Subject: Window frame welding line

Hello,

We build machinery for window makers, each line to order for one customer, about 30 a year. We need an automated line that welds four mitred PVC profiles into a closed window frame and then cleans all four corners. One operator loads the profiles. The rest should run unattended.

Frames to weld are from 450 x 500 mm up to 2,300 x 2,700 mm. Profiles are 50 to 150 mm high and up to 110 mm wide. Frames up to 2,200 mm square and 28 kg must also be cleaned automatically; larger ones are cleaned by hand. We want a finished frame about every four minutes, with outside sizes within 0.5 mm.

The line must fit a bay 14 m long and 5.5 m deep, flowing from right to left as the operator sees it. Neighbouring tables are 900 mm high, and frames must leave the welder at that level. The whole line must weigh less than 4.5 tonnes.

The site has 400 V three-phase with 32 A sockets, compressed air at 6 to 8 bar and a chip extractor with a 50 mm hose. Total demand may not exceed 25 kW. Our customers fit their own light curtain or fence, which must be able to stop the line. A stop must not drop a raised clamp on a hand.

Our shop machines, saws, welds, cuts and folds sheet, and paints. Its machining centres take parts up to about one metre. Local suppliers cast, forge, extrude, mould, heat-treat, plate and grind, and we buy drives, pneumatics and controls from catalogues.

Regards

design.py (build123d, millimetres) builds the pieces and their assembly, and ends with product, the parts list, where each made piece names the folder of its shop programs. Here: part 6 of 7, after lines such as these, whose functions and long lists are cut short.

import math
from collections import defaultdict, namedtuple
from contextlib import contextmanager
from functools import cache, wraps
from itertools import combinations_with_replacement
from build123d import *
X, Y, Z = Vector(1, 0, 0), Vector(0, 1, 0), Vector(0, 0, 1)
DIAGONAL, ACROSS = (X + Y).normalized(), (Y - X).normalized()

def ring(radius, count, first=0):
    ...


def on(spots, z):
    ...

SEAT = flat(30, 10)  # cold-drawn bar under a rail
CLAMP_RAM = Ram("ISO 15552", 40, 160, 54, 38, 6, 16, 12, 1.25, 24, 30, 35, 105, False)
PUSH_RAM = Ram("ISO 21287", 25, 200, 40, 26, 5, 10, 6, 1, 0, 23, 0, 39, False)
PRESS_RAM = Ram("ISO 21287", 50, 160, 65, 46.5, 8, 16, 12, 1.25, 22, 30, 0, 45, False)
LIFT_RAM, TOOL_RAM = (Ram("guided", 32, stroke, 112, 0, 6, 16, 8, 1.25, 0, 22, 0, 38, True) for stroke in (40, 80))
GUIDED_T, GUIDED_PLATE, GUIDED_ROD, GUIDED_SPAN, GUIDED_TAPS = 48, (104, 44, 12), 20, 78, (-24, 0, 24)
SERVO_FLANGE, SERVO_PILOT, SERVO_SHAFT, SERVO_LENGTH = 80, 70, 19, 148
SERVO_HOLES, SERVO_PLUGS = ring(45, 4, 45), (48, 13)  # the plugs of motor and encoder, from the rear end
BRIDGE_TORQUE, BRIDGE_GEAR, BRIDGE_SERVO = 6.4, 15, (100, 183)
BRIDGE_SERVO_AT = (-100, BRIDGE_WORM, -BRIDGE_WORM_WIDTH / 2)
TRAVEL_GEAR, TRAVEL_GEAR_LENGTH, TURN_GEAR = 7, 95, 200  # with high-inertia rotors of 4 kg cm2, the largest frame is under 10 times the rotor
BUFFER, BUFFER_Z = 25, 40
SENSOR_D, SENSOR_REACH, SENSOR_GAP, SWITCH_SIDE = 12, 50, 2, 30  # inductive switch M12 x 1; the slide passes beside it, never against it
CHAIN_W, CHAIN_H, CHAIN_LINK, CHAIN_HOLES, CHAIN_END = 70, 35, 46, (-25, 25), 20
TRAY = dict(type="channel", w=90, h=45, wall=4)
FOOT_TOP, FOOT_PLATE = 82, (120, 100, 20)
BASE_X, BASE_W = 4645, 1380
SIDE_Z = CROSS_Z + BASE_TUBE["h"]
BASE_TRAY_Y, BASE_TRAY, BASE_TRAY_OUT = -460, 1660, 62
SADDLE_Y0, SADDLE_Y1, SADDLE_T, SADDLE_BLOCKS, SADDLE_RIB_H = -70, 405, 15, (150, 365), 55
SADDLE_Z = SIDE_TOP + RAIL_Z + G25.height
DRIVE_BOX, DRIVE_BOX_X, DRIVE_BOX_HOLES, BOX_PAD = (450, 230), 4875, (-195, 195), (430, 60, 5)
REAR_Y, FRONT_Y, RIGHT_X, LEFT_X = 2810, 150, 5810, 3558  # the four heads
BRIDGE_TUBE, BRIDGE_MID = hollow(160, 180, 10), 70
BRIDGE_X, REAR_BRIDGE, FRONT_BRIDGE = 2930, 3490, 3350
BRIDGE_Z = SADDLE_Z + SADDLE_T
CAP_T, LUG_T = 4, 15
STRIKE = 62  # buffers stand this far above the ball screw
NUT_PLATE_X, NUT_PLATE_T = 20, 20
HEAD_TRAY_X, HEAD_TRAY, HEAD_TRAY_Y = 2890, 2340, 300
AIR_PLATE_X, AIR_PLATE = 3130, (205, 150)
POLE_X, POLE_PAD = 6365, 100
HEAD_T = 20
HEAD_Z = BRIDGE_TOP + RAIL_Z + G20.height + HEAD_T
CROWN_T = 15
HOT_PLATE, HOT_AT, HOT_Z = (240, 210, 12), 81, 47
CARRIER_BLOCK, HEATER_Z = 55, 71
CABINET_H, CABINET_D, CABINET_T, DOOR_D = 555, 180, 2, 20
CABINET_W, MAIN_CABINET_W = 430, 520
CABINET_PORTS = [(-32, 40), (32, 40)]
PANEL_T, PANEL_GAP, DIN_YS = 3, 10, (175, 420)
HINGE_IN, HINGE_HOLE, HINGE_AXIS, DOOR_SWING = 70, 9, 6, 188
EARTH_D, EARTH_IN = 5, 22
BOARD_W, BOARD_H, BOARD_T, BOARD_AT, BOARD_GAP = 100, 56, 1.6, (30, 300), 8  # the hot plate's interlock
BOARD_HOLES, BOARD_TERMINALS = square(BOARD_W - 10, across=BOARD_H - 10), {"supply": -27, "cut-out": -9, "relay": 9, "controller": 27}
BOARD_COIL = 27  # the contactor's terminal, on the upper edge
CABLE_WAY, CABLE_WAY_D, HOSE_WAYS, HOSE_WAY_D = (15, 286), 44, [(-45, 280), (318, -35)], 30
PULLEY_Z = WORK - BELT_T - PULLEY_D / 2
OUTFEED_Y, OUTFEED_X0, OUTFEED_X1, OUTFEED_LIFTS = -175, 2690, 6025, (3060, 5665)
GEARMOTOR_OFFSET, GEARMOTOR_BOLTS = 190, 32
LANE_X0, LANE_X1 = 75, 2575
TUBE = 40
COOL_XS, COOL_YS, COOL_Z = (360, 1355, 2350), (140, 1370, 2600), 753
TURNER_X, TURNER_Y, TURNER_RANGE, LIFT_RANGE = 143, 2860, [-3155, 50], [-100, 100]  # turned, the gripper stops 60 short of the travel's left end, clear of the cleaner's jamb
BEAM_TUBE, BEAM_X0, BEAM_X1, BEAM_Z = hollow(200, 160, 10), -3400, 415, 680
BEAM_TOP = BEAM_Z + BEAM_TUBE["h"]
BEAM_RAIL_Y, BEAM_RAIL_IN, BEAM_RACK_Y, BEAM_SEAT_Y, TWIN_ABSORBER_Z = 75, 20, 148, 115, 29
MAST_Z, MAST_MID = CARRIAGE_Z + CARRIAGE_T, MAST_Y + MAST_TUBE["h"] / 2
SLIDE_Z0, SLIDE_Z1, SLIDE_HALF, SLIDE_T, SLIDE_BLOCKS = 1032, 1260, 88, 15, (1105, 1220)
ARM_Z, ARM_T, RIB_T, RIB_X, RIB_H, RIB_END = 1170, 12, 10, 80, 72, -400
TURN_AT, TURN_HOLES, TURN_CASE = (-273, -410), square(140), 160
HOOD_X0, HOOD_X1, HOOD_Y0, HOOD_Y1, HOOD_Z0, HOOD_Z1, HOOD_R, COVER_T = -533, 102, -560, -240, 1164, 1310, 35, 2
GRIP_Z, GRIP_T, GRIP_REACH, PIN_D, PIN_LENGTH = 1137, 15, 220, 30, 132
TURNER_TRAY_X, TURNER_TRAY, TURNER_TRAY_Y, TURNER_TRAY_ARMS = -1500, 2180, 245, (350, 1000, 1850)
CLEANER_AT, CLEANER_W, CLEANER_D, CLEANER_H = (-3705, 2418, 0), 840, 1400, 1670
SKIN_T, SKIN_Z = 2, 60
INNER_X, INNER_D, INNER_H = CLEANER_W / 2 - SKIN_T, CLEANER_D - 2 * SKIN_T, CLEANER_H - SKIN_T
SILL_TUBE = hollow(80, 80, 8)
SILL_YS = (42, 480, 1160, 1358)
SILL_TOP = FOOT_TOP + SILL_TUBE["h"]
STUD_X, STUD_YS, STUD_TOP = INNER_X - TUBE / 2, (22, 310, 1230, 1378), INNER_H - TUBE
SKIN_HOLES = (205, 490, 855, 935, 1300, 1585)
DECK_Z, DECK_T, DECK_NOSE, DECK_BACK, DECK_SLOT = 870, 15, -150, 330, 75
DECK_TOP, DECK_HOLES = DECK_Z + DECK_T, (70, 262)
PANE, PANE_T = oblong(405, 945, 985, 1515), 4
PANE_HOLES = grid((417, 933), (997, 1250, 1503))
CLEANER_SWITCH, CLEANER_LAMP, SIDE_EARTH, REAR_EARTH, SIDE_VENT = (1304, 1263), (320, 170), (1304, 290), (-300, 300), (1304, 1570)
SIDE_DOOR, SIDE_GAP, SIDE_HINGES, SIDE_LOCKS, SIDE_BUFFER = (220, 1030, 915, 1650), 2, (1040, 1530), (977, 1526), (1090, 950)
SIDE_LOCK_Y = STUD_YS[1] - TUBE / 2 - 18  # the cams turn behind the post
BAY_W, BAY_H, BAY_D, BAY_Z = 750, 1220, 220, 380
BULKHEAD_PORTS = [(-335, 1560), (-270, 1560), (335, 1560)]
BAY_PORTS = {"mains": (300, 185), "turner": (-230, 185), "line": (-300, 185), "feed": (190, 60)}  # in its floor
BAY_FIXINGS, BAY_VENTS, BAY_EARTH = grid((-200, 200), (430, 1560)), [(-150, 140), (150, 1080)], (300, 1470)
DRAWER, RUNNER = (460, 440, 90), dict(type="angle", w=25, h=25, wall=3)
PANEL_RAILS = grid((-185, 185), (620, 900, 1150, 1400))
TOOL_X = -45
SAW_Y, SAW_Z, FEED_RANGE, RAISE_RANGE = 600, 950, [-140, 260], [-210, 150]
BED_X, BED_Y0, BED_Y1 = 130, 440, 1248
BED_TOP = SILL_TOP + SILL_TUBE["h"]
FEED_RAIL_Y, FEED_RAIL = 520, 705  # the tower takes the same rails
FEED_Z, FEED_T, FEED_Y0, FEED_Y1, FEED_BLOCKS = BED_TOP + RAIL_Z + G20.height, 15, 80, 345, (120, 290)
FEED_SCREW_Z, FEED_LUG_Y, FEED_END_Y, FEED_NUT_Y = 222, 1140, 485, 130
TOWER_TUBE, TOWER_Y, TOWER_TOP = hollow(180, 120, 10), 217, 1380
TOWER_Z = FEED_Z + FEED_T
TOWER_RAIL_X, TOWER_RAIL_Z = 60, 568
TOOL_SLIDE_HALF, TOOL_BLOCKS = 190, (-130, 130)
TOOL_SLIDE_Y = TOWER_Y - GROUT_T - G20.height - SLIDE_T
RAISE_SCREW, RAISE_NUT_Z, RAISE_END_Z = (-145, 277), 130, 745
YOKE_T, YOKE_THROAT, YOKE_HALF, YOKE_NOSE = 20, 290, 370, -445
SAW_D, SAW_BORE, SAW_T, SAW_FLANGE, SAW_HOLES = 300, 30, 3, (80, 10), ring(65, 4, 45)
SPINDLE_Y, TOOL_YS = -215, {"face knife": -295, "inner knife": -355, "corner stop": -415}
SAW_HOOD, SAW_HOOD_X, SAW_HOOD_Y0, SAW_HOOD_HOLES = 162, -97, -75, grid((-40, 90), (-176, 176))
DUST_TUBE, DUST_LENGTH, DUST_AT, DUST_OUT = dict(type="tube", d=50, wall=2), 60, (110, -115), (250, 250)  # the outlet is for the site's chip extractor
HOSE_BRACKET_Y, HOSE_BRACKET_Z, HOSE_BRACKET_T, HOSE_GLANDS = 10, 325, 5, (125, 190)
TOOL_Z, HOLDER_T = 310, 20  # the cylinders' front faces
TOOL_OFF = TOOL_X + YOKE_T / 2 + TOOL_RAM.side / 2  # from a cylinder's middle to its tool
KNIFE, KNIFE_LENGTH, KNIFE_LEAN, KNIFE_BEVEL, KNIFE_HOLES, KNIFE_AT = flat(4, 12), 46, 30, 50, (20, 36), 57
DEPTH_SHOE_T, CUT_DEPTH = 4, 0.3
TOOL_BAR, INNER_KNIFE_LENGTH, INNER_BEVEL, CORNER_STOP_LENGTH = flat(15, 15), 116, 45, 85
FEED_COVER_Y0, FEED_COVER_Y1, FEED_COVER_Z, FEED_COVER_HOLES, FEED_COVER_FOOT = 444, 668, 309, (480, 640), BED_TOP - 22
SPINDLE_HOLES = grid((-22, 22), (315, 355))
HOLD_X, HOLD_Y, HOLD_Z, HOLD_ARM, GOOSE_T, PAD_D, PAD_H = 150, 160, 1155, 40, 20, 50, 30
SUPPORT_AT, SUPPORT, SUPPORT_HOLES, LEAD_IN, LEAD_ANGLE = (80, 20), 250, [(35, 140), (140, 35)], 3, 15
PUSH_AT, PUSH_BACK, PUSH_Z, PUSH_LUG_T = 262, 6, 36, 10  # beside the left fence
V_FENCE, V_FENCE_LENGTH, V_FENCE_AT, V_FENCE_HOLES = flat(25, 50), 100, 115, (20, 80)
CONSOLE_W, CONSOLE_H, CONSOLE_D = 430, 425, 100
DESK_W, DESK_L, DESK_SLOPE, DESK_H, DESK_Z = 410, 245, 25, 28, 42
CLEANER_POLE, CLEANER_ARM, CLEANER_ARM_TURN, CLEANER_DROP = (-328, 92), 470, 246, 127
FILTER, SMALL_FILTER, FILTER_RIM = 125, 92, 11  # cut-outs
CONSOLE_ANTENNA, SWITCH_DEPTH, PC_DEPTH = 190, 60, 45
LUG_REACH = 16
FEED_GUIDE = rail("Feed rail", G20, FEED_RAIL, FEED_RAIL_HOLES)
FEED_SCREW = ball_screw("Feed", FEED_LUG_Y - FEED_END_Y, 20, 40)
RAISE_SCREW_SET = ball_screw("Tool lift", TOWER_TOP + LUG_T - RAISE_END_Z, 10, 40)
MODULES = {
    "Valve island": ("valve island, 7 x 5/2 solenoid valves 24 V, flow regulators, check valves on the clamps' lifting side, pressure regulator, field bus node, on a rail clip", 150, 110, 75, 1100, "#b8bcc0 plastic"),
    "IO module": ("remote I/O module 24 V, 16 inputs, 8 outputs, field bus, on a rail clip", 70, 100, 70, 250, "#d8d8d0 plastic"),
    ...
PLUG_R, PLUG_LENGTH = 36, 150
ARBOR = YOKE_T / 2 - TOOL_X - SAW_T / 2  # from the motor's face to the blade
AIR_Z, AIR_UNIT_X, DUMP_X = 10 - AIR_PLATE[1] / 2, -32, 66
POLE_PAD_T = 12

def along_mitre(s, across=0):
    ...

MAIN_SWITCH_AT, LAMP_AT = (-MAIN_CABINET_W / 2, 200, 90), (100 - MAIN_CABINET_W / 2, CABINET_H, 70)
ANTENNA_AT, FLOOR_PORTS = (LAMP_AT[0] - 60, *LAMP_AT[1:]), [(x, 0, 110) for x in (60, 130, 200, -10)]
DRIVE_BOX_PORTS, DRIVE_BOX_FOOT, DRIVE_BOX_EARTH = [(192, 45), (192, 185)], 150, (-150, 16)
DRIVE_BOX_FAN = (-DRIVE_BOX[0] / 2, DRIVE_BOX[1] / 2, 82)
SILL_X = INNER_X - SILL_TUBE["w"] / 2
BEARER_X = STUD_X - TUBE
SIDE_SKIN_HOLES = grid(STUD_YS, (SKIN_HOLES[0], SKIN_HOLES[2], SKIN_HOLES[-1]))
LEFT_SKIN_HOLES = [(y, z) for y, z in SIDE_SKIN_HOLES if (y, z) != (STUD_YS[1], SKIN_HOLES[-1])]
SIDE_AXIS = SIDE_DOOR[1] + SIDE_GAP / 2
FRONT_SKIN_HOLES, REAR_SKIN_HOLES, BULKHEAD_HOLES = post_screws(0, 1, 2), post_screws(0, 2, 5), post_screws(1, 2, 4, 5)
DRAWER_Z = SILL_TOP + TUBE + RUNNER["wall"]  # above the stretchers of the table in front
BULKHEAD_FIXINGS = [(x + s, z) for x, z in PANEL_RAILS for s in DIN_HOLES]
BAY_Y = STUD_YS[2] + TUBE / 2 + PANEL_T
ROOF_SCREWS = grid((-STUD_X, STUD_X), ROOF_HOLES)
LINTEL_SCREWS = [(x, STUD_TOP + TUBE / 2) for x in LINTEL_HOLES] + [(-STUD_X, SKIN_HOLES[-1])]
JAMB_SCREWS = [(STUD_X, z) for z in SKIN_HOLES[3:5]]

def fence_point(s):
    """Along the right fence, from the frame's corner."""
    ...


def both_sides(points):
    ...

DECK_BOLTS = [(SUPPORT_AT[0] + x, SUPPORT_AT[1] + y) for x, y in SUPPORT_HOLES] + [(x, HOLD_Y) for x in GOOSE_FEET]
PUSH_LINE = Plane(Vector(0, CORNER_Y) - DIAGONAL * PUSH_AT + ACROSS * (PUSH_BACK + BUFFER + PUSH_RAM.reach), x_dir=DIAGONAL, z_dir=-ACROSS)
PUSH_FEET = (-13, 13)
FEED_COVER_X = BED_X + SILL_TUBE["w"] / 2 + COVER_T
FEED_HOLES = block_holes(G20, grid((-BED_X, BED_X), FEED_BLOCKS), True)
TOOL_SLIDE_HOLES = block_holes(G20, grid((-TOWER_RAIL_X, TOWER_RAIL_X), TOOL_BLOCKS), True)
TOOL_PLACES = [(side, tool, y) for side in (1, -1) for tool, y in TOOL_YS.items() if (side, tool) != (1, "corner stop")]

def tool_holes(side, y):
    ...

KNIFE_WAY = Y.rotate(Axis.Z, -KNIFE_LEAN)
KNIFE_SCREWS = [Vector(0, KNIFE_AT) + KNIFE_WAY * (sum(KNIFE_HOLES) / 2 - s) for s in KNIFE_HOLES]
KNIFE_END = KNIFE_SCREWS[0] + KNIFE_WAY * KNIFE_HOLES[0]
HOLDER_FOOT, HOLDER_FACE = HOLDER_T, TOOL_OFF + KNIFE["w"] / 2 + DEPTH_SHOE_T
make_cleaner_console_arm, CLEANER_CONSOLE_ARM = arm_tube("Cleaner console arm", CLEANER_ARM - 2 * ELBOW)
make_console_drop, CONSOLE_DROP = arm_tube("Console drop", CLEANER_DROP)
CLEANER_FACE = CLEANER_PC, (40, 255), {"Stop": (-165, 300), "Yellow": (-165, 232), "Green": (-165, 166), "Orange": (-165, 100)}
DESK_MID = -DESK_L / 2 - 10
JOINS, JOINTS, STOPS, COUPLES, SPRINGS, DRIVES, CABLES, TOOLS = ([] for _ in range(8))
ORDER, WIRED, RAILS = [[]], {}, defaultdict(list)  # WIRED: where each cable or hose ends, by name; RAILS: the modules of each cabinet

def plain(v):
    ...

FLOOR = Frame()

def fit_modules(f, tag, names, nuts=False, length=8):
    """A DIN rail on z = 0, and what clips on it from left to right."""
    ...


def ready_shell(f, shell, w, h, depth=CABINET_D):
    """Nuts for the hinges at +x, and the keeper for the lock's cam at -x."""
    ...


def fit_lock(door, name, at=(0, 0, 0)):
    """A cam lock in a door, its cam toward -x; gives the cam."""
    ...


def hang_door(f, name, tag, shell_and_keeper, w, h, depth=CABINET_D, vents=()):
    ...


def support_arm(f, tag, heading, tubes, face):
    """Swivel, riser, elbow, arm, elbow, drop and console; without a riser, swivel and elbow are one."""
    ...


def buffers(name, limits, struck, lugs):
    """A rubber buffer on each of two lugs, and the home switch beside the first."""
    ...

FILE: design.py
# ---------------------------------------------------------------- cleaner
def cleaner_frame(c, bed):
    """Sills, posts, roof rails and the bed of the feed slide, welded into one."""
    level, roof, seat = (FOOT_TOP + SILL_TOP) / 2, STUD_TOP + TUBE / 2, BED_TOP + SEAT["h"]
    sills, rails = c.put_all("Cross sill", [(SILL_TUBE["w"] / 2 - SILL_X, y, level) for y in SILL_YS]), []
    for side in (c, c.axes(-X, Y)):
        sill = side.put("Side sill", (SILL_X, SKIN_T, level), x=Y, way=X, weld=sills)
        posts = [side.at((STUD_X, y, SILL_TOP)).axes(X, Y if y < CLEANER_D / 2 else -Y).put("Housing post", z=X, x=Z, way=Z, weld=sill) for y in STUD_YS]
        door_post = posts[1]
        rails.append(side.put("Roof rail", (STUD_X, SKIN_T, roof), x=Y, weld=posts))
        side.put("Deck bearer", (BEARER_X, SKIN_T, DECK_Z - TUBE / 2), x=Y, weld=posts[:2])
        bearer = side.put("Runner bearer", (DRAWER[0] / 2 + 6, SKIN_T, SILL_TOP + TUBE / 2), x=Y, weld=sills[:2])
        side.put("Drawer runner", (DRAWER[0] / 2 + RUNNER["wall"] + 0.5, SKIN_T, SILL_TOP + TUBE), x=Y, weld=bearer)
        for y in (SKIN_T + FOOT_PLATE[1] / 2, CLEANER_D - SKIN_T - FOOT_PLATE[1] / 2):
            side.put("Foot plate", (INNER_X - FOOT_PLATE[0] / 2, y, FOOT_TOP - FOOT_PLATE[2]), way=-Z, weld=sill)
            side.machine_foot((INNER_X - FOOT_PLATE[0] / 2, y))
    ties = [c.put("Roof tie", (TUBE / 2 - STUD_X, y, roof), out, way=Z, weld=rails) for y, out in ((STUD_YS[0], -Y), (STUD_YS[-1], Y))]
    c.put("Pole pad", (*CLEANER_POLE, INNER_H - POLE_PAD_T), weld=[ties[0], rails[1]])
    beams = [bed.put("Bed beam", (side * BED_X, BED_Y0, (SILL_TOP + BED_TOP) / 2), x=Y, weld=sills[1:3]) for side in (-1, 1)]
    strips = [bed.put("Feed rail seat", (side * BED_X, BED_Y0, seat - SEAT["h"] / 2), x=Y, weld=beam) for side, beam in zip((-1, 1), beams)]
    lugs = [bed.at((BED_X, SAW_Y + edge + end + out * (BUFFER + LUG_T), seat), -Y * out, X * out) for edge, end, out in zip((FEED_Y0, FEED_Y1), FEED_RANGE, (-1, 1))]
    for lug in lugs:
        lug.put("Buffer lug", way=Y, weld=strips[1])
    bed.put("Feed motor lug", (0, FEED_LUG_Y, FEED_SCREW_Z), -Y, way=Z, weld=sills[2])
    bed.put("Feed end lug", (0, FEED_END_Y - 1, FEED_SCREW_Z), -Y, Z, way=Z, weld=sills[1])
    return lugs, beams[0], strips, door_post


def face_knife(holder):
    """holder: on the cylinder's plate, x along it, y along the feed and z toward the work."""
    holder.put("Knife holder", (0, HOLDER_T / 2, 0), -Y, way=Z, travel=20)
    holder.screws(8, 30, [(x, 0, HOLDER_FOOT) for x in GUIDED_TAPS[:2]])
    across = holder.at((TOOL_OFF, 0, 0), X)
    shoes = (KNIFE["w"] / 2, -KNIFE["w"] / 2 - DEPTH_SHOE_T)
    across.put("Depth shoe", (0, 0, shoes[0]), way=-Z)
    across.put("Face knife", KNIFE_END, -KNIFE_WAY.cross(Z), -KNIFE_WAY, way=-Z)
    across.put("Depth shoe", (0, 0, shoes[1]), way=-Z)
    across.screws(5, 25, [spot + Z * shoes[1] for spot in KNIFE_SCREWS], -Z)


def tool_bar(holder, tool):
    holder.put("Bar holder", travel=20)
    holder.screws(8, 30, [(x, 0, HOLDER_T) for x in GUIDED_TAPS[:2]], kind="Sunk screw")
    socket = holder.at((TOOL_OFF, 0, 0), x=DIAGONAL)
    if tool == "inner knife":
        (socket if socket.hand > 0 else socket.axes(Y, X)).put("Inner knife", (0, 0, INNER_KNIFE_LENGTH), -Z, Y, way=Z, travel=30)
    else:
        socket.put("Corner stop", z=X, x=Z, way=Z, travel=30)
    for out in (X, -Y):
        socket.screws(6, 10, [out * (TOOL_BAR["w"] / 2 + 10) + Z * HOLDER_T / 2], out, "Set screw", 20)


def cleaner_tools(f):
    """The saw, two groove spindles, four knives and the corner stop; f lies on the saw's axis."""
    saw = WIRED["saw"] = f.at((YOKE_T / 2, 0, 0), -X)
    arbor = saw.joint("saw", "hinge")
    DRIVES.append({"joint": "saw", "by": saw.step([saw.place("Saw motor"), arbor.place("Saw arbor")], -Z, 100), "rated": 5.1, "peak": 12, "speed": 16800, "brake": True})
    saw.screws(8, 30, on(SAW_HOLES, YOKE_T))
    z = ARBOR
    for name, t in (("Saw blade", SAW_T), ("Saw flange", SAW_FLANGE[1]), ("Washer M20", 3), ("Saw nut", 0)):
        arbor.put(name, (0, 0, z))
        z += t
    hood = f.at((SAW_HOOD_X, 0, 0), X)
    with hood.group("saw hood", -Z, 100):
        hood.put("Dust spigot", (*DUST_AT, COVER_T), Y, -Z, way=-Z, weld=hood.put("Saw hood"))
    hood.screws(5, 10, on(SAW_HOOD_HOLES, -YOKE_T / 2 - SAW_HOOD_X - COVER_T), -Z, "Button screw")
    for x in HOSE_GLANDS:
        f.fitting("Cable gland", (x, HOSE_BRACKET_Y, HOSE_BRACKET_Z), Y, HOSE_BRACKET_T)
    for side, level in ((1, "upper"), (-1, "lower")):
        foot = WIRED[level] = f.at((-YOKE_T / 2, SPINDLE_Y, 0), -X, -Y * side)
        rotor = foot.joint(f"{level} groove spindle", "hinge", Y, (0, SPINDLE_HOLES[0][1], -TOOL_X - YOKE_T / 2))
        DRIVES.append({"joint": rotor.body, "by": foot.step([foot.place("Groove spindle"), rotor.place("Groove rotor")]), "rated": 0.29, "peak": 0.5, "speed": 108000})
        foot.screws(6, 30, on(SPINDLE_HOLES, -YOKE_T), -Z)
    for side, tool, y in TOOL_PLACES:
        name = f"{'upper' if side > 0 else 'lower'} {tool}"
        unit = f.at((TOOL_X - TOOL_OFF, y, side * TOOL_Z), -Z * side).axes(X, -Y * side)
        holder = unit.of(name).at((0, 0, TOOL_RAM.reach))
        with unit.group(name, -X, 150):
            unit.piston(TOOL_RAM, name, Z, 60, 200)
            face_knife(holder) if tool == "face knife" else tool_bar(holder, tool)
        f.screws(6, 30, [(YOKE_T / 2, *hole) for hole in tool_holes(side, y)], X)


def cleaner_slides(bed, lugs, strips):
    feed = bed.joint("cleaner feed", "slide", Y, (0, SAW_Y, FEED_Z), FEED_RANGE).at((0, SAW_Y, 0))
    for side, strip in zip((-1, 1), strips):
        bed.guide(FEED_GUIDE, (side * BED_X, FEED_RAIL_Y, BED_TOP + SEAT["h"]), Y, [SAW_Y + y - FEED_RAIL_Y for y in FEED_BLOCKS], feed.body, seat=strip)
    drive, length = feed.at((*RAISE_SCREW, TOWER_TOP + LUG_T), -Z, -X), TOWER_TOP + LUG_T - RAISE_END_Z
    stops = [feed.at((0, TOWER_Y, SAW_Z + end + out * (TOOL_SLIDE_HALF + BUFFER + LUG_T)), -Z * out, X * out) for end, out in zip(RAISE_RANGE, (-1, 1))]
    with feed.group("tower", Z, 1500):
        table = feed.put("Feed plate", (0, 0, FEED_Z))
        feed.put("Feed nut plate", (0, FEED_NUT_Y + NUT_PLATE_T, FEED_SCREW_Z), -Y, way=-Z, weld=table)
        tower = feed.put("Tower", (0, TOWER_Y + TOWER_TUBE["h"] / 2, TOWER_Z), -Y, Z, way=Z, weld=table)
        feed.put("Tower head", (0, 0, TOWER_TOP), weld=tower)
        drive.put("Lift end lug", (0, 0, length + 1), way=X, weld=tower)
        for stop in stops:
            stop.put("Buffer lug", way=Y, weld=tower)
    for side in (-1, 1):
        feed.screws(5, 20, [(x, y, TOWER_Z) for x, y in FEED_HOLES if x * side > 0], way=[Z * 32, X * side * 600])
    buffers(feed.body, FEED_RANGE, table, lugs)
    bed.at((0, FEED_LUG_Y, FEED_SCREW_Z), -Y, Z).screw_drive(FEED_SCREW, feed.body, FEED_LUG_Y - SAW_Y - FEED_NUT_Y - NUT_PLATE_T, NUT_PLATE_T, -1, FEED_LUG_Y - FEED_END_Y)
    bed.put("Feed cover", (0, 0, FEED_COVER_Z), travel=150)
    for side in (-1, 1):
        bed.screws(5, 8, [(side * FEED_COVER_X, y, FEED_COVER_FOOT) for y in FEED_COVER_HOLES], X * side, "Button screw")
    lift = feed.joint("cleaner lift", "slide", Z, (0, TOOL_SLIDE_Y, SAW_Z), RAISE_RANGE).at((0, 0, SAW_Z))
    for side in (-1, 1):
        feed.guide(FEED_GUIDE, (side * TOWER_RAIL_X, TOWER_Y, TOWER_RAIL_Z), Z, [SAW_Z + z - TOWER_RAIL_Z for z in TOOL_BLOCKS], lift.body, -Y, tower)
    face = lift.at((0, TOOL_SLIDE_Y + SLIDE_T, 0), -Y)
    with lift.group("yoke", -Y, 900):
        slide = face.put("Tool slide")
        lift.put("Lift nut plate", (*RAISE_SCREW, RAISE_NUT_Z), -Z, way=Y, weld=slide)
        yoke = lift.put("Yoke", (-YOKE_T / 2, 0, 0), X, way=-Y, weld=slide)
        lift.put("Hose bracket", (0, HOSE_BRACKET_Y, HOSE_BRACKET_Z), -Y, way=X, weld=yoke)
    face.screws(5, 20, on(TOOL_SLIDE_HOLES, SLIDE_T))
    buffers(lift.body, RAISE_RANGE, slide, stops)
    drive.screw_drive(RAISE_SCREW_SET, lift.body, TOWER_TOP + LUG_T - SAW_Z - RAISE_NUT_Z, NUT_PLATE_T, -1, length, X)
    cleaner_tools(lift)


def cleaner_deck(c):
    with c.group("deck", -Y, 500):
        c.put("Deck", (0, 0, DECK_Z))
        for side, x in ((1, X), (-1, Y)):
            c.put("Support plate", (side * SUPPORT_AT[0], SUPPORT_AT[1], DECK_TOP), x=x)
        for side, hand, bracket, ram in ((c.axes(-X, Y), "left", "Gooseneck", CLAMP_RAM), (c, "right", "Clamp bracket", PRESS_RAM)):
            side.put("Corner fence", fence_point(0) + Z * (DECK_TOP + V_FENCE["h"] / 2), x=-ACROSS)
            side.screws(8, 60, [fence_point(s) + Z * (DECK_TOP + V_FENCE["h"]) for s in V_FENCE_HOLES])
            head, name = side.at((HOLD_X + HOLD_ARM, HOLD_Y, HOLD_Z), -Z, -Y), f"{hand} hold-down"
            with side.group(name):
                head.put(f"{bracket} head", way=Y, weld=side.put(bracket, (0, HOLD_Y + GOOSE_T / 2, DECK_TOP), -Y))
                head.ram(ram, name, CROWN_T, (0, HOLD_ARM, 0))
                head.of(name).put("Clamp pad", (0, HOLD_ARM, ram.reach), X, Z, way=Z, travel=30)
            side.screws(8, 30, on(DECK_BOLTS, DECK_Z), -Z)
    c.screws(5, 20, on(both_sides([(BEARER_X, y) for y in DECK_HOLES]), DECK_TOP), apart=True)
    push = c.at(PUSH_LINE.origin + Z * DECK_TOP, PUSH_LINE.z_dir, PUSH_LINE.x_dir)
    with push.group("push-out", Y):
        push.put("Push-out lug")
        push.ram(PUSH_RAM, "push-out", PUSH_LUG_T, (0, PUSH_Z, 0))
        push.of("push-out").put("Buffer", (0, PUSH_Z, PUSH_RAM.reach), travel=12)
    push.screws(5, 25, [(x, -DECK_T, PUSH_LUG_T / 2) for x in PUSH_FEET], -Y)


def cleaner_cabinet(c):
    """The bulkhead, and the closed cabinet that is screwed to its back."""
    panel = c.at((0, BAY_Y - PANEL_T, 0), Y, -X)
    inside = WIRED["cleaner", "cabinet"] = panel.at((0, 0, PANEL_T))
    box, inverted = inside.at((0, BAY_Z, 0)), inside.at((0, BAY_Z + BAY_H, 0), x=-X)
    with panel.group("bulkhead", [Z * 4, X * (CLEANER_W + 50)]):
        sheet = panel.put("Bulkhead")
        panel.put_all("Clinch nut M5", on(BULKHEAD_FIXINGS + BAY_FIXINGS, 0), -Z, press=sheet)
    panel.screws(5, 8, on(BULKHEAD_HOLES, PANEL_T), kind="Button screw")
    rear = c.at((0, CLEANER_D - SKIN_T, 0), Y, -X)
    with rear.group("rear skin", Z, 150):
        skin = rear.put("Rear skin")
        rear.put("Dust spigot", (*DUST_OUT, -DUST_LENGTH / 2), X, Z, way=Z, weld=skin)
        rear.earth("rear skin", skin, (*REAR_EARTH, SKIN_T), -Z, -X)
    rear.screws(5, 8, on(REAR_SKIN_HOLES, SKIN_T), kind="Button screw")
    with box.group("cleaner cabinet", Z, 300):
        shell = box.put("Cleaner cabinet")
        inside.earth("cleaner", shell, (*BAY_EARTH, 0))
        parts = ready_shell(inverted, shell, BAY_W, BAY_H, BAY_D)
    inside.screws(5, 10, on(BAY_FIXINGS, CABINET_T), kind="Button screw")
    for port in BULKHEAD_PORTS:
        inside.fitting("Cable gland", (*port, CABINET_T), t=PANEL_T + CABINET_T)
    rows = (["Terminal block", "Contactor", "Power supply"], ["Servo drive"] * 3, ["Inverter"] * 2, ["PLC", "Safety relay"],
            ["Valve island", "Valve island"], ["Servo drive"] * 2, ["Inverter"], ["IO module"] * 3)
    for at, names in zip(PANEL_RAILS, rows):
        fit_modules(inside.at((*at, CABINET_T)), "cleaner", names, length=10)
    for x, depth in BAY_PORTS.values():
        box.fitting("Cable gland", (x, 0, depth), -Y)
    vents = [(name, (x, BAY_H - y)) for name, (x, y) in zip(("Filter fan", "Vent hood"), BAY_VENTS)]
    hang_door(inverted, "Cleaner cabinet door", "cleaner", parts, BAY_W, BAY_H, BAY_D, vents)


def glaze(skin):
    skin.put("Window pane", (0, 0, -PANE_T), way=-Z)
    skin.screws(4, 12, on(PANE_HOLES, SKIN_T), kind="Button screw")
    skin.put_all("Nut M4", on(PANE_HOLES, -PANE_T), -Z)


def left_side(skin, post):
    """The skin with the service door, which opens until it meets its buffer."""
    reach, rise = SIDE_BUFFER[0] - BUFFER / 2 - SIDE_AXIS, BUFFER - HINGE_AXIS
    wide = round(180 - math.degrees(math.acos(HINGE_AXIS / math.hypot(reach, rise)) - math.atan2(reach, rise)), 1)
    locks = [f"side door lock {k}" for k in (1, 2)]
    door = skin.joint("side door", "hinge", Y * skin.hand, (SIDE_AXIS, SIDE_HINGES[0], SKIN_T + HINGE_AXIS), [0, wide], after=dict.fromkeys(locks, 90))
    swing, guard = JOINTS[-1], skin.at((STUD_YS[1] - TUBE / 2, SKIN_HOLES[4], -TUBE / 2), -X, Z)
    WIRED["guard switch"] = guard
    guard.put("Guard switch")
    guard.screws(5, 20, [(0, 0, 13)])
    with skin.group("Left skin"):
        sheet = skin.put("Left skin")
        skin.earth("side skin", sheet, (*SIDE_EARTH, SKIN_T), -Z)
        skin.fitting("Main switch", (*CLEANER_SWITCH, SKIN_T), travel=SWITCH_DEPTH + 5)
        skin.put("Vent hood", (*SIDE_VENT, SKIN_T), snap=sheet)
        rubber = skin.put("Buffer", (*SIDE_BUFFER, SKIN_T))
        skin.put("Nut M6", (*SIDE_BUFFER, 0), -Z)
    skin.screws(5, 8, on(LEFT_SKIN_HOLES, SKIN_T), kind="Button screw")
    with door.group("side door", Z, 80):
        leaf = door.put("Side door")
        glaze(door)
    for z in SIDE_HINGES:
        skin.step([skin.place("Hinge leaf", (SIDE_AXIS, z, SKIN_T), x=-X), door.place("Door leaf", (SIDE_AXIS, z, SKIN_T), x=-X)])
        for side, way in ((door, -1), (skin, 1)):
            side.screws(4, 12, [(SIDE_AXIS + way * HINGE_HOLE, z, SKIN_T + 3)], kind="Button screw")
            side.put("Nut M4", (SIDE_AXIS + way * HINGE_HOLE, z, 0), -Z, travel=20)
    cams = [fit_lock(door.at((SIDE_LOCK_Y, z, SKIN_T), x=-X), name) for name, z in zip(locks, SIDE_LOCKS)]
    swing["holds_by"] = [cams[0], post]
    STOPS.extend({"joint": door.body, "at": end, "between": [leaf, other]} for end, other in ((0, post), (wide, rubber)))


def cleaner():
    c = FLOOR.at(CLEANER_AT, x=DIAGONAL)
    bed = c.at((-TOOL_X, 0, 0))
    with c.group("cleaner frame", Y):
        lugs, beam, strips, post = cleaner_frame(c, bed)
    cleaner_slides(bed, lugs, strips)
    cleaner_deck(c)
    cleaner_cabinet(c)
    # skins
    left_side(c.axes(-X, Y).at((INNER_X, 0, 0), X), post)
    skin, front = c.at((INNER_X, 0, 0), X), c.at((0, SKIN_T, 0), -Y)
    with skin.group("Right skin"):
        skin.put("Right skin")
        glaze(skin)
    skin.screws(5, 8, on(SIDE_SKIN_HOLES, SKIN_T), kind="Button screw")
    for f, name, holes in ((front, "Front skin", FRONT_SKIN_HOLES), (front, "Lintel", LINTEL_SCREWS), (front, "Jamb", JAMB_SCREWS), (front.axes(-X, Y), "Jamb", JAMB_SCREWS)):
        f.put(name)
        f.screws(5, 8, on(holes, SKIN_T), kind="Button screw")
    drawer = c.joint("chip drawer", "slide", -Y, (0, 0, DRAWER_Z), [0, DRAWER[1] - 40], comes_out=True, lifts_off=True)
    STOPS.append({"joint": drawer.body, "at": 0, "between": [drawer.put("Chip drawer", (0, 0, DRAWER_Z), way=-Y, travel=DRAWER[1] + 10), beam]})
    with c.group("roof"):
        c.put("Roof", (0, 0, INNER_H))
        c.fitting("Signal lamp", (*CLEANER_LAMP, CLEANER_H))
    c.screws(5, 8, on(ROOF_SCREWS, CLEANER_H), kind="Button screw")
    support_arm(c.at((*CLEANER_POLE, CLEANER_H)), "Cleaner", X.rotate(Axis.Z, CLEANER_ARM_TURN - 45), (None, CLEANER_CONSOLE_ARM, CONSOLE_DROP), CLEANER_FACE)


# ================================================================ cables and hoses
POWER, SERVO_CABLE, SIGNAL, TRUNK, HOSE = (12, "#8d9092 rubber"), (10, "#8d9092 rubber"), (5, "#8d9092 rubber"), (10, "#9fb4c8 plastic"), (6, "#b8c4d0 plastic")
MAINS, MOTOR_CABLE, CHAIN_RUN, EARTH = (17, "black rubber"), (8, "#8d9092 rubber"), (CHAIN_H - 1, "black plastic"), (4, "#9ac020 plastic")
HOT_LEAD, CONDUIT, DUST_HOSE = (8, "#8a4630 silicone"), (34, "black plastic"), (DUST_TUBE["d"] + 6, "#6c6f70 plastic")


def route(kind, *points):
    """A cable from corner to corner, each rounded to three and a half diameters where there is room."""
    (d, finish), through = kind, []
    for k, (body, at, r) in enumerate(points):
        back, ahead = at - points[max(k - 1, 0)][1], points[min(k + 1, len(points) - 1)][1] - at
        if not (back.length and ahead.length):
            spots = [(at, (back + ahead).normalized())]
        else:
            a, b = back.normalized(), ahead.normalized()
            half = math.radians(a.get_angle(b)) / 2
            room = min(back.length * (0.95 if k == 1 else 0.5), ahead.length * (0.95 if k == len(points) - 2 else 0.5))
            run = min((r or 3.5 * d) * math.tan(half), room)
            spots = [(at - a * run, a), (at + b * run, b)] if run > 2 else [(at, (a + b).normalized())]
            if r:
                spots.insert(1, (at + (b - a).normalized() * run * math.tan(half / 2), (a + b).normalized()))
        for spot, way in spots:
            if not through or (Vector(through[-1][1]) - spot).length > 1:
                through.append([body, plain(spot), plain(way)])
    CABLES.append({"d": d, "finish": finish, "through": through})


def terminal(tag, name, k=0, x=0, drop=40):
    """The lower terminals of a module, and the point beneath them."""
    f, low = WIRED[tag, name][k], -MODULES[name][2] / 2
    return [f(x, low, 28), f(x, low - drop, 28)]


def gland(f, port, slot, inside=50, outside=45):
    """Through a gland in the wall at z = 0, from the inside."""
    return [f(port[0] + slot[0], port[1] + slot[1], z) for z in (inside, -outside)]


def servo_plug(f, encoder=False, out=45):
    z, tip = SERVO_PLUGS[encoder] - SERVO_LENGTH, SERVO_FLANGE / 2 + 12
    return [f(tip + out, 0, z), f(tip, 0, z)]


def earth_lug(tag):
    f = WIRED[tag, "earth"]
    return [f(0, LUG_REACH, CABINET_T + 2.5), f(0, LUG_REACH + 25, CABINET_T + 2.5)]


def earth_wires(tag, box, hinge_x, *source, depths=(50, 130)):
    """From the supply's earth terminal to a cabinet's stud, and from there in a slack loop to its door's."""
    route(EARTH, *source, *earth_lug(tag)[::-1])
    lug, door = earth_lug(tag), earth_lug(f"{tag} door")
    height = lug[1][1].Z - box.origin.Z
    route(EARTH, *lug, box(hinge_x, height, depths[0]), box(hinge_x, door[1][1].Z - box.origin.Z - 50, depths[1]), *door[::-1])


def switch_plug(name):
    return [WIRED[name, "home"](0, 0, z) for z in (-36, -60)]


def ports(name, side, second=False):
    """For each end of a cylinder: the point beside its port, and the port."""
    f, ram = WIRED[name, second]
    return [[(f.body, f.point((0, 0, z)) + side * (ram.side / 2 + out), None) for out in (28, 0)] for z in (-12, 12 - ram.body - ram.stroke)]


def hoses(name, side, lead):
    """Two hoses to a cylinder; lead(k) gives the way of each from its valve."""
    for k, end in enumerate(ports(name, side)):
        route(HOSE, *lead(k), *end)


def through_chain(tag, y=0, z=0):
    """From before an energy chain's fixed end to just behind its moving one."""
    (f, (_, fixed, loop, height)), end = WIRED[tag, "chain"], WIRED[tag, "chain end"]
    way, r, middle = math.copysign(1, loop - fixed), (height - CHAIN_H) / 2 - z, TRAY["wall"] + height / 2
    mouth = end.point((0, 0, -CHAIN_H / 2)) - Z * z + f.y * y
    return [f(fixed - way * 80, y, middle - r), f(loop + way * r, y, middle - r, r=r), f(loop + way * r, y, middle + r, r=r),
            *((end.body, mouth + f.x * way * s, None) for s in (CHAIN_END + 10, -CHAIN_END))]


def upper_run(tag):
    (f, (_, fixed, loop, height)), end = WIRED[tag, "chain"], WIRED[tag, "chain end"]
    for y in (-18, 18):
        mouth = end.point((0, 0, -CHAIN_H / 2)) + f.y * y + f.x * math.copysign(CHAIN_END, loop - fixed)
        route(CHAIN_RUN, f(loop, y, TRAY["wall"] + height - CHAIN_H / 2), (end.body, mouth, None))


def cabinet_wiring(tag):
    """Supply and field bus, looped from module to module and from rail to rail."""
    def upper(f, facts, x, to):
        return [f(x, facts[2] / 2, 28), f(x, to, 28)]

    def side(f, facts, way, y=0):
        return [f(way * (facts[1] / 2 + out), y, 28) for out in (0, 20)]

    rails = RAILS[tag]
    for modules in rails:
        for a, b in zip(modules, modules[1:]):
            top = max(a[1][2], b[1][2]) / 2 + 22
            route(SIGNAL, *upper(*a, 3, top), *upper(*b, -3, top)[::-1])
    for (below, *_), (first, *_) in zip(rails, rails[1:]):
        above = first[0].origin.Z > below[0].origin.Z
        route(SIGNAL, *(side(*below, -1, 10) if above else side(*rails[0][-1], 1, -10)), *side(*first, -1, -10)[::-1])


def mains(plug, *way):
    """The supply cable, to a plug on the floor; the plug's frame has y pointing away."""
    plug.put("Mains plug")
    route(MAINS, *way, plug(0, -120, 9 - PLUG_R), plug(0, -50, 0), plug(0, 0, 0))


def head_trunk(tag, name, slot, z):
    """From a module of a head, out of its cabinet and down through the head plate to z."""
    f, spot = WIRED[tag], ring(10.5, 5)[slot]
    x, y = CABLE_WAY[0] + spot[0], CABLE_WAY[1] + spot[1]
    return [*terminal(tag, name, x=12 * slot - 30), *gland(WIRED[tag, "cabinet"], CABINET_PORTS[1], spot, 75, 60), f(x, y, 30), f(x, y, z)]


def head_wiring(tag):
    f, box, slots = WIRED[tag], WIRED[tag, "cabinet"], iter(enumerate(ring(13.5, 14)))

    def lead(*via):
        def way(k):
            number, slot = next(slots)
            return [*terminal(tag, "Valve island", x=10 * number - 65, drop=25), *gland(box, CABINET_PORTS[0], slot, outside=55), *(f(x + 7 * k, y, z) for x, y, z in via)]
        return way

    hoses(f"{tag} long clamp", f.y, lead((-60, 270, 260), (-72, 220, 400)))
    hoses(f"{tag} side clamp", f.y, lead((70, 275, 300), (75, 230, 450), (88, 60, 470)))
    hoses(f"{tag} heater", f.way(-ACROSS), lead((230, 285, 200), (350, 255, 150), (352, 262, HEATER_Z)))
    (wx, wy), (ux, uy), under = *HOSE_WAYS, -HEAD_T - 6  # these run under the head plate, away from the heat
    hoses(f"{tag} joining", f.y, lead((wx - 4, wy - 7, 35), (wx - 4, wy - 7, under - 18), (wx + 5, 200, under), (-20, 70, under), (230, 70, under), (ux - 4, uy, under), (ux - 4, uy, 30)))
    hoses(f"{tag} ejector", Z, lead((-140, 275, 100), (-178, 262, 95)))
    hoses(f"{tag} stop", f.way(DIAGONAL), lead((wx - 8, wy, 35), (wx - 8, wy, under), (-50, 60, under), (-12, -12, under), (-12, -32, under - 20)))
    if "right" in tag:
        b, lift = WIRED[tag.split()[0]], f"{tag.split()[0]} belt lift"
        for near, far, z in zip(ports(lift, b.y, True), ports(lift, b.y), (BRIDGE_Z + 90, BRIDGE_Z + 70)):
            route(HOSE, *lead((wx, wy + 8, 35), (wx, wy + 8, -45), (wx, 235, -70), (wx, 235, BRIDGE_Z - HEAD_Z - 15))(0), b(OUTFEED_LIFTS[1] - 70, -50, BRIDGE_Z - 15), b(OUTFEED_LIFTS[1] - 70, -50, near[0][1].Z), *near)
            route(HOSE, *near[::-1], b(OUTFEED_LIFTS[1] - 100, -20, z), b(OUTFEED_LIFTS[0] + 100, -20, z), *far)
    board, edge = WIRED[tag, "board"], -BOARD_H / 2
    for x, name, shift in zip(BOARD_TERMINALS.values(), ("Terminal block", "Terminal block", "Solid-state relay", "Temperature controller"), (-20, 0, 0, 0)):
        end, top = WIRED[tag, name][0], MODULES[name][2] / 2
        route(SIGNAL, board(x, edge + 2, BOARD_T + 4), board(x, edge - 14, BOARD_T + 4), end(shift, top + 16, 28), end(shift, top, 28))
    coil, top = WIRED[tag, "Cut-out contactor"][0], MODULES["Cut-out contactor"][2] / 2
    route(SIGNAL, board(BOARD_COIL, -edge - 2, BOARD_T + 4), board(BOARD_COIL, 14 - edge, BOARD_T + 4), board(BOARD_COIL, 14 - edge, 45), coil(0, top + 25, 50), coil(0, top, 45))
    end, half = WIRED[tag, "Terminal block"][0], (MAIN_CABINET_W if tag == "rear right" else CABINET_W) / 2
    earth_wires(tag, box, half - EARTH_IN - 10, end(25, 30, 28), end(25, 65, 28), box(half - 18, 250, 43), box(half - 18, CABINET_H - 30, 43))
    hot, edge = f.of(f"{tag} float"), along_mitre(HOT_AT + HOT_PLATE[0] - 15)
    route(HOT_LEAD, *terminal(tag, "Solid-state relay"), *gland(box, CABINET_PORTS[1], ring(10.5, 5)[0], 75, 60), f(150, 280, 330), f(150, 230, 560), hot(*edge, 420), hot(*edge, HOT_Z + HOT_PLATE[1]))


def console_wiring(tag, lead, safety_lead):
    """The panel PC and its buttons; the stop button has a cable of its own from the safety relay."""
    (foot, top, tip), (f, desk, (_, (x, y), buttons)) = WIRED[tag, "arm"], WIRED[tag, "console"]

    def through_arm(off):
        return [foot(0, off, -POLE_PAD_T - 45), top(0, off, 0), tip(0, off, 0), f(off, CONSOLE_H - 14, CONSOLE_D / 2), f(off, CONSOLE_H - 30, 85)]

    route(MOTOR_CABLE, *lead, *through_arm(0), f(x, y, 85), f(x, y, PC_DEPTH))
    route(SIGNAL, *safety_lead, *through_arm(8), f(*buttons["Stop"], 85), f(*buttons["Stop"], 40))
    for k, spot in enumerate(spot for colour, spot in buttons.items() if colour != "Stop"):
        route(SIGNAL, f(*spot, 40), f(*spot, 70), f(x + 15 * k - 30, y - 60, 70), f(x + 15 * k - 30, y - 60, PC_DEPTH))
    if tag == "Cleaner":
        route(SIGNAL, f(CONSOLE_ANTENNA, CONSOLE_H - 12, CONSOLE_D / 2), f(CONSOLE_ANTENNA, CONSOLE_H - 50, 70), f(x + 80, y + 60, 70), f(x + 80, y + 60, PC_DEPTH))
    route(SIGNAL, desk(125, DESK_MID, 6), desk(100, DESK_MID, 6))
    route(SIGNAL, desk(0, DESK_MID, 0), desk(0, DESK_MID, -18), desk(0, -25, -18), f(0, DESK_Z - 20, -5), f(0, DESK_Z - 20, 70), f(x + 60, y - 60, 80), f(x + 60, y - 60, PC_DEPTH))

def welder_wiring():
    w, main, box = FLOOR, "rear right", WIRED["drive box"]
    rear, front, cabinet_frame = WIRED["rear"], WIRED["front"], WIRED["rear right", "cabinet"]
    inner = BRIDGE_MID - SADDLE_BLOCKS[1] - 75  # where the cables turn, behind the end of the base's chain
    for tag in ("rear right", "rear left", "front right", "front left"):
        head_wiring(tag)
    for tag in ("rear left head", "front left head", "bridge"):
        upper_run(tag)

    def below(port, slot, z):
        """Out through the main cabinet's floor, and down to z."""
        x, depth = FLOOR_PORTS[port][0] + slot[0], FLOOR_PORTS[port][2] + slot[1]
        return [cabinet_frame(x, 75, depth), cabinet_frame(x, z - cabinet_frame.origin.Z, depth)]

    def from_drive(name, k, port, slot):
        f, (x, y) = WIRED["drive box", name][k], DRIVE_BOX_PORTS[port]
        rise = y + slot[1] - DRIVE_BOX[1] / 2
        return [f(0, rise * 0.7, MODULES[name][3]), f(0, rise * 0.7, 175), *gland(box, (x, y), slot, 177, 70)]

    def to_front(y, z):
        """From behind the drive box, through the base's chain, to the inner side of the front bridge."""
        x = BASE_X + BASE_W / 2 + BASE_TRAY_OUT - y
        return [w(x - 250, 2900, 350 + z), w(x, 2900, 350 + z), w(x, 1450, 350 + z), w(x, 1330, SIDE_Z + 21.5 + z), *through_chain("bridge", y, z), front(x, inner, SADDLE_Z - 17.5 - z)]

    def outward(z):
        return [front(5490, inner, z), front(5490, 180, z)]

    three, five = ring(9, 3), ring(10.5, 5)
    # mains and air
    mains(w.at((5285, 3400, PLUG_R)), cabinet_frame(MAIN_SWITCH_AT[0] + SWITCH_DEPTH, *MAIN_SWITCH_AT[1:]), cabinet_frame(-160, 200, 100), cabinet_frame(-140, 170, 150), cabinet_frame(-100, 85, 150), *below(0, (0, 0), 555), w(5285, 3150, 555), w(5285, 3150, 9))
    route(POWER, cabinet_frame(MAIN_SWITCH_AT[0] + SWITCH_DEPTH, *MAIN_SWITCH_AT[1:]), cabinet_frame(-180, 290, 90), *terminal(main, "Contactor", drop=60)[::-1])
    route(SIGNAL, cabinet_frame(LAMP_AT[0], CABINET_H - 40, LAMP_AT[2]), cabinet_frame(LAMP_AT[0], 495, LAMP_AT[2]), cabinet_frame(-70, 495, 60), cabinet_frame(-70, 470, 60))
    route(SIGNAL, cabinet_frame(ANTENNA_AT[0], CABINET_H - 12, ANTENNA_AT[2]), cabinet_frame(ANTENNA_AT[0], 505, ANTENNA_AT[2]), cabinet_frame(-40, 505, 60), cabinet_frame(-40, 470, 60))
    air_z = BRIDGE_Z + AIR_Z
    route(TRUNK, rear(AIR_PLATE_X + AIR_UNIT_X - 65, 38, air_z), rear(COOL_XS[-1] - 20, 38, air_z), rear(COOL_XS[-1] - 20, 38, 5), w(COOL_XS[-1] - 20, 3700, 5))
    route(TRUNK, *terminal(main, "Valve island", x=72, drop=35), *below(1, three[0], air_z + 25), rear(3400, 240, air_z + 25), rear(3320, 38, air_z), rear(AIR_PLATE_X + DUMP_X + 33, 38, air_z))
    # the stop circuit: dump valve and pressure switch, and safe torque off in the drive box
    relay = [*terminal(main, "Safety relay", drop=30), cabinet_frame(-40, 330, 135)]
    route(SIGNAL, *relay, *below(3, three[0], air_z + 45), rear(3400, 260, air_z + 45), rear(3300, 38, air_z + 40), rear(AIR_PLATE_X + DUMP_X + 15, 38, air_z + 40))
    route(SIGNAL, rear(AIR_PLATE_X + DUMP_X - 15, 38, air_z + 50), rear(AIR_PLATE_X + AIR_UNIT_X, 38, air_z + 50), rear(AIR_PLATE_X + AIR_UNIT_X, 38, air_z + 25))
    route(SIGNAL, *relay, *below(3, three[1], 585), w(5067, 3250, 585), *from_drive("Bridge servo drive", 0, 1, five[3])[::-1])
    # supply, field bus and air from cabinet to cabinet
    route(POWER, *terminal(main, "Terminal block", x=-25, drop=55), *below(2, five[0], 570), w(5067, 3250, 570), w(5067, 3100, 430), *from_drive("Belt inverter", 1, 0, five[0])[::-1])
    for kind, name, port, slots, slot, y in ((POWER, "Terminal block", 2, five, 1, -7), (TRUNK, "Valve island", 1, three, 2, 7)):
        start, chain_z, under = terminal(main, name, x=22 if port == 2 else 72, drop=50), BRIDGE_Z + 21.5, -HEAD_T - CHAIN_H / 2
        route(kind, *start, *below(port, slots[1], chain_z), rear(5500, HEAD_TRAY_Y + y, chain_z), *through_chain("rear left head", y), *head_trunk("rear left", name, slot, under)[::-1])
        route(kind, *start, *below(port, slots[2], 590), w(5100, 3250, 590), w(5100, 3100, 356), *to_front(y, 6), *outward(590 + y), *head_trunk("front right", name, slot, 590 + y - HEAD_Z)[::-1])
        route(kind, *head_trunk("front right", name, slot + 2, chain_z - HEAD_Z), front(5500, HEAD_TRAY_Y + y, chain_z), *through_chain("front left head", y), *head_trunk("front left", name, slot, under)[::-1])
    console_wiring("Welder", [*terminal(main, "PLC"), cabinet_frame(175, 330, 110), *below(2, five[3], 752), rear(POLE_X, 300, 752), rear(POLE_X, BRIDGE_MID + 40, 752)],
                   [*relay, *below(3, three[2], 752), rear(POLE_X + 7, 300, 752), rear(POLE_X + 7, BRIDGE_MID + 40, 752)])
    # motors
    left, plug = BRIDGE_X - 80, WIRED["rear left head"].origin.X + SERVO_PLUGS[0] - SERVO_LENGTH
    socket = Vector(BRIDGE_SERVO_AT) + (SERVO_PLUGS[0] - BRIDGE_SERVO[1], 0, BRIDGE_SERVO[0] / 2 + 12)
    gear, along_front = WIRED["bridge"], [front(5490, inner, 600), front(5490, 180, 600), front(5460, 180, 652), front(BRIDGE_X + 40, 180, 652)]
    route(SERVO_CABLE, *from_drive("Servo drive", 0, 1, five[0]), rear(5067, 310, 550), rear(plug, 310, 550), *servo_plug(WIRED["rear left head"], out=54))
    route(SERVO_CABLE, *from_drive("Servo drive", 1, 0, five[1]), *to_front(-12, -6), *along_front, front(plug, 180, 652), front(plug, 310, 660), *servo_plug(WIRED["front left head"], out=54))
    route(SERVO_CABLE, *from_drive("Bridge servo drive", 0, 0, five[2]), *to_front(12, -6), front(5400, inner, 700), front(5150, inner + 100, 700), front(5100, -130, 590), gear(*socket + Z * 60), gear(*socket))
    for tag, lead in (("rear", [*from_drive("Belt inverter", 0, 1, five[1]), rear(5067, 325, 535), rear(left + 50, 325, 535)]), ("front", [*from_drive("Belt inverter", 0, 0, five[3]), *to_front(0, -6), *along_front, front(left + 30, 170, 620)])):
        motor = WIRED[f"{tag} belt"]
        route(MOTOR_CABLE, *lead, WIRED[tag](left + 40, -200, 520), motor(GEARMOTOR_OFFSET + 120, 0, 140), motor(GEARMOTOR_OFFSET + 57.5, 0, 140))
        servo = WIRED[f"{tag} left head"]
        route(SIGNAL, *switch_plug(f"{tag} left head"), servo(SWITCH_SIDE, STRIKE, SERVO_PLUGS[1] - SERVO_LENGTH), servo(77, STRIKE, SERVO_PLUGS[1] - SERVO_LENGTH), *servo_plug(servo, True, 25))
    cooling = WIRED["cooling belts"]
    route(MOTOR_CABLE, *from_drive("Belt inverter", 1, 0, five[4]), rear(5067, 340, 520), w(LANE_X1 - 32, 3160, 520), cooling(PULLEY_Z - 520, 32, -62), cooling(250, 32, -62))
    route(SIGNAL, *switch_plug("bridge"), w(5170, 2740, 560), w(5170, 2880, 560), *from_drive("Bridge servo drive", 0, 1, five[2])[::-1])
    first = WIRED["drive box", "Servo drive"][0]
    earth_wires("drive box", box, DRIVE_BOX_EARTH[0] - 40, first(-15, -80, 28), first(-15, -97, 28))
    route(SIGNAL, first(-15, 80, 60), first(-15, 98, 60), box(-195, 213, 60), box(-195, DRIVE_BOX_FAN[1] + FILTER / 2, 60))


def cleaner_wiring():
    w, c, tag = FLOOR, FLOOR.at(CLEANER_AT, x=DIAGONAL), "cleaner"
    panel, bed = WIRED[tag, "cabinet"], c.at((-TOOL_X, 0, 0))
    feed, lift = c.of("cleaner feed"), bed.of("cleaner lift").at((0, SAW_Y, SAW_Z))
    slots = {port: iter(ring(13.5, 12) if port == 1 else ring(11, 7)) for port in (0, 1, 2, *BAY_PORTS)}

    def up_lane(name, k, x, z):
        """From a module into the lane between the rails, and along it to z."""
        end, under = terminal(tag, name, k, x)
        return [end, under, panel(-12, under[1].Z, 40), panel(-12, z, 40)]

    def inward(name, k, port, x=0, slot=None):
        return [*up_lane(name, k, x, 1520), *gland(panel, BULKHEAD_PORTS[port], slot or next(slots[port]), 60, 50)]

    def floor_gland(port, z, slot=None):
        (x, depth), (dx, dy) = BAY_PORTS[port], slot or next(slots[port])
        return [panel(x + dx, BAY_Z + 70, depth + dy), panel(x + dx, z, depth + dy)]

    def outward(name, k, port, x=0, d=10):
        *way, foot = up_lane(name, k, x, 480) + floor_gland(port, d / 2)
        return [*way, foot, c(600, CLEANER_D + 70, d / 2)]

    def to_yoke(name, k, port, x, slot):
        """Through a conduit to the gland on the yoke."""
        spot = (HOSE_GLANDS[1 - port] - slot[0], HOSE_BRACKET_Z + slot[1])
        return [*inward(name, k, port, x, slot), *conduit(port, slot)[1:-1], lift(spot[0], -45, spot[1])]

    def conduit(port, slot=(0, 0)):
        (x, z), (dx, dz), far = BULKHEAD_PORTS[port], slot, HOSE_GLANDS[1 - port]
        return [panel(x, z, -PANEL_T - 12), panel(x + dx, z + dz, -110), panel(x + dx, 1270 + dz, -170, r=100), feed(-x - dx, 860, 1230 + dz, r=100),
                lift(far - dx, 130, HOSE_BRACKET_Z + dz), lift(far, HOSE_BRACKET_Y + 8, HOSE_BRACKET_Z)]

    # supply and earth
    switch, side = c(SWITCH_DEPTH - CLEANER_W / 2, *CLEANER_SWITCH), BAY_W / 2 - 60
    mains(panel.at((BAY_PORTS["mains"][0], PLUG_R, BAY_D + 220), -Y, X), switch, panel(side, CLEANER_SWITCH[1], 51), panel(side, 1180, 170), panel(side, 520, 170), *floor_gland("mains", 9, (0, 0)))
    route(POWER, switch, panel(side + 15, CLEANER_SWITCH[1], 51), panel(side + 50, 1180, 45), panel(side + 50, 470, 45), *terminal(tag, "Contactor", drop=95)[::-1])
    route(SIGNAL, *up_lane("Power supply", 0, 0, 1310), *terminal(tag, "IO module", x=-20)[::-1])
    earth_wires(tag, panel, -BAY_W / 2 + EARTH_IN + 10, *up_lane("Terminal block", 0, 25, 1515), panel(BAY_EARTH[0] - 40, 1515, 20), depths=(BAY_D - 15, BAY_D - 15))
    for k, skin_tag in enumerate(("side skin", "rear skin")):
        route(EARTH, *terminal(tag, "Terminal block", x=20 * k - 10, drop=60), *floor_gland("feed", 335), *earth_lug(skin_tag)[::-1])
    door, (x, y) = panel.of("cleaner door").at((0, BAY_Z, BAY_D)), BAY_VENTS[0]
    route(SIGNAL, *terminal(tag, "Power supply", x=20, drop=50), panel(-340, 500, 120), panel(-350, 400 + y, 190), door(-300, y, 5), door(-x - FILTER / 2, y, 5))
    # slides
    route(SERVO_CABLE, *up_lane("Servo drive", 0, 0, 480), *floor_gland("feed", 330), *servo_plug(WIRED["cleaner feed"], out=56))
    route(SIGNAL, *up_lane("Servo drive", 0, 15, 480), *floor_gland("feed", 300), bed(-230, 1260, 290), bed(-230, 1260, 200), bed(-60, 1260, 200), bed(-70, 1100, 200), bed(-70, 470, 255), *switch_plug("cleaner feed")[::-1])
    route(SERVO_CABLE, *inward("Servo drive", 1, 2), c(-320, 1130, 1200), feed(-300, 875, 1250), *servo_plug(WIRED["cleaner lift"], out=110))
    route(SIGNAL, *switch_plug("cleaner lift"), feed(-180, 790, 450), feed(-220, 875, 520), *servo_plug(WIRED["cleaner lift"], True, 68))
    # tools: the motors' cables and the hoses hang in two corrugated conduits, and pass the lower arm of the yoke on the motor's side
    for port in (0, 1):
        route(CONDUIT, *conduit(port))
    three, down = ring(9, 3), [(40, -45, 230), (25, 105, 130), (25, 105, -130), (25, 0, -330), (25, -130, -385)]
    route(SERVO_CABLE, *to_yoke("Inverter", 0, 0, 0, three[0]), lift(290, -45, 200), lift(290, 0, 120), lift(290, 0, 65))
    for k, (level, via) in enumerate((("upper", [(40, -100, 400)]), ("lower", [(x + 22, y, z) for x, y, z in down])), 1):
        back = 1 if k == 2 else -1
        route(MOTOR_CABLE, *to_yoke("Inverter", k, 0, 0, three[k]), *(lift(*spot) for spot in via), WIRED[level](back * 90, 395, 30), WIRED[level](back * 30, 395, 30))
    valves = iter(range(16))
    for side, tool, y in TOOL_PLACES:
        via = [(40, -110, 450), (-150, -150, 450), (-165, y, 450)] if side > 0 else [*down, (-150, -130, -385), (-165, y, -385)]
        hoses(f"{'upper' if side > 0 else 'lower'} {tool}", -c.x, lambda k: [*to_yoke("Valve island", 0, 1, 10 * next(valves) - 65, next(slots[1])), *(lift(x, y + 7 * k, z) for x, y, z in via)])
    hood, outlet = lift.at((SAW_HOOD_X, *DUST_AT)), c.at((-DUST_OUT[0], CLEANER_D - SKIN_T, DUST_OUT[1]))
    route(DUST_HOSE, hood(-35, 0, 0), hood(-190, 0, 0, r=130), feed(-250, 760, 430, r=130), c(-290, 1000, 620, r=130), outlet(0, -270, 0, r=130), outlet(0, -10, 0))
    # deck, guard, lamp and console
    for hand, port, x in (("left", 2, -335), ("right", 2, 270)):
        hoses(f"{hand} hold-down", c.y, lambda k: [*inward("Valve island", 1, port, 10 * k + (x > 0) * 20 - 60, (12 * k - 6, math.copysign(12, x))), c(-320 + 7 * k, 1100, 1610), c(x + 7 * k, 700, 1610), c(x + 7 * k, 260, 1610), c(math.copysign(HOLD_X, x) + 7 * k, 235, 1500)])
    hoses("push-out", Z, lambda k: [*inward("Valve island", 1, 2, 10 * k - 20, (8 * k - 4, 0)), c(-350 + 7 * k, 1100, 1605), c(-350 + 7 * k, 380, 1605), c(-350 + 7 * k, 380, 1020)])
    guard = WIRED["guard switch"]
    route(SIGNAL, *inward("Safety relay", 0, 2, -6), c(-362, 1100, 1595), c(-362, 283, 1595), guard(-20, 80, 7), guard(0, 55, 7), guard(0, 30, 7))
    route(SIGNAL, *inward("IO module", 0, 2), c(-300, 1100, 1590), c(CLEANER_LAMP[0], 600, 1590), c(*CLEANER_LAMP, 1590), c(*CLEANER_LAMP, CLEANER_H - 40))
    console_wiring("Cleaner", *([*inward(name, 0, 2), c(CLEANER_POLE[0] + x, 1100, INNER_H - POLE_PAD_T - 43)] for name, x in (("PLC", 0), ("Safety relay", 8))))
    # to the turner
    t, arm, g = FLOOR.of("turner").at((TURNER_X, TURNER_Y, 0)), FLOOR.of("turner lift").at((TURNER_X, TURNER_Y, 0)), FLOOR.of("turn").at(WIRED["turn"].origin)

    def to_mast(name, k, number, x=0, d=10):
        y, z, (sx, sy) = (-12, 0, 12, -7, 7)[number], (-6, -6, -6, 7, 7)[number], ring(11, 5)[number]
        line, way = TURNER_Y + TURNER_TRAY_Y + y, (20 + sx, TURNER_TRAY_Y + 25 + sy)
        return [*outward(name, k, "turner", x, d), w(-2500, 3200 + y, d / 2), w(-1700, line, d / 2), w(-1700, line, BEAM_Z + 21.5 + z), *through_chain("turner", y, z), t(*way, MAST_Z + CHAIN_H / 2 - z), t(*way, 1020)]

    over = [t(-60, 280, 1200), t(-60, 170, 1470), t(-62, -100, 1470), t(-55, -100, 1320), arm(-40, -180, 1215), arm(-40, -290, 1225), arm(-150, -300, 1275)]
    upper_run("turner")
    route(SERVO_CABLE, *to_mast("Servo drive", 2, 0), *servo_plug(WIRED["turner"].at((0, 0, -TRAVEL_GEAR_LENGTH)), out=50))
    route(SERVO_CABLE, *to_mast("Servo drive", 3, 1), t(62, 270, 1200), t(30, 160, 1470), *servo_plug(WIRED["turner lift"]))
    route(SIGNAL, *switch_plug("turner lift"), t(-30, 70, 1520), *servo_plug(WIRED["turner lift"], True, 25))
    route(SERVO_CABLE, *to_mast("Servo drive", 4, 2), *over, *servo_plug(WIRED["turn"].at((-88, 0, 55), X), out=55))
    low = GRIP_Z - ARM_Z - ARM_T - 18
    hoses("jaw", DIAGONAL, lambda k: [*to_mast("Valve island", 1, 3 + k, 10 * k + 20, 6), *over, arm(-230, -340, 1299), arm(TURN_AT[0] + 8 * k - 4, TURN_AT[1], 1299),
                                      g(8 * k - 4, 0, low), g(55 + 8 * k, 55, low), g(110, -10, low - 20)])
    route(SIGNAL, *outward("Servo drive", 2, "turner", 15, 5), w(-3440, 3150, 2.5), w(-3440, TURNER_Y, 700), w(-3440, TURNER_Y, BEAM_TOP + TWIN_ABSORBER_Z), *switch_plug("turner")[::-1])
    eye = WIRED["photocell"]
    route(SIGNAL, *outward("IO module", 1, "line", 0, 5), w(-2500, 3260, 2.5), w(450, 3260, 2.5), w(450, 2735, 2.5), w(450, 2735, 820), eye(30, 72, -70), eye(0, 72, 0), eye(0, 55, 0))
    valve, tee, height = AIR_PLATE_X + DUMP_X + 33, REAR_Y + 38, BRIDGE_Z + AIR_Z - 14
    route(TRUNK, *outward("Valve island", 0, "line", 70), w(-2500, 3290, 5), w(2300, 3290, 5), w(2300, 2880, 5), w(2300, 2880, height), w(2600, 2930, height), w(valve + 65, 2930, height), w(valve + 65, tee, height), w(valve, tee, height))
    main, port = WIRED["rear right", "cabinet"], FLOOR_PORTS[2][0] + 3
    route(MOTOR_CABLE, *outward("Safety relay", 0, "line", 6, 8), w(-2500, 3310, 4), w(2315, 3310, 4), w(2315, 2900, 4), w(2315, 2900, 540), w(2600, 3200, 540), main(port, 540 - main.origin.Z, 100), main(port, 320, 100), *terminal("rear right", "Safety relay", drop=45)[::-1])


def wiring():
    welder_wiring()
    cleaner_wiring()
    for tag in RAILS:
        cabinet_wiring(tag)
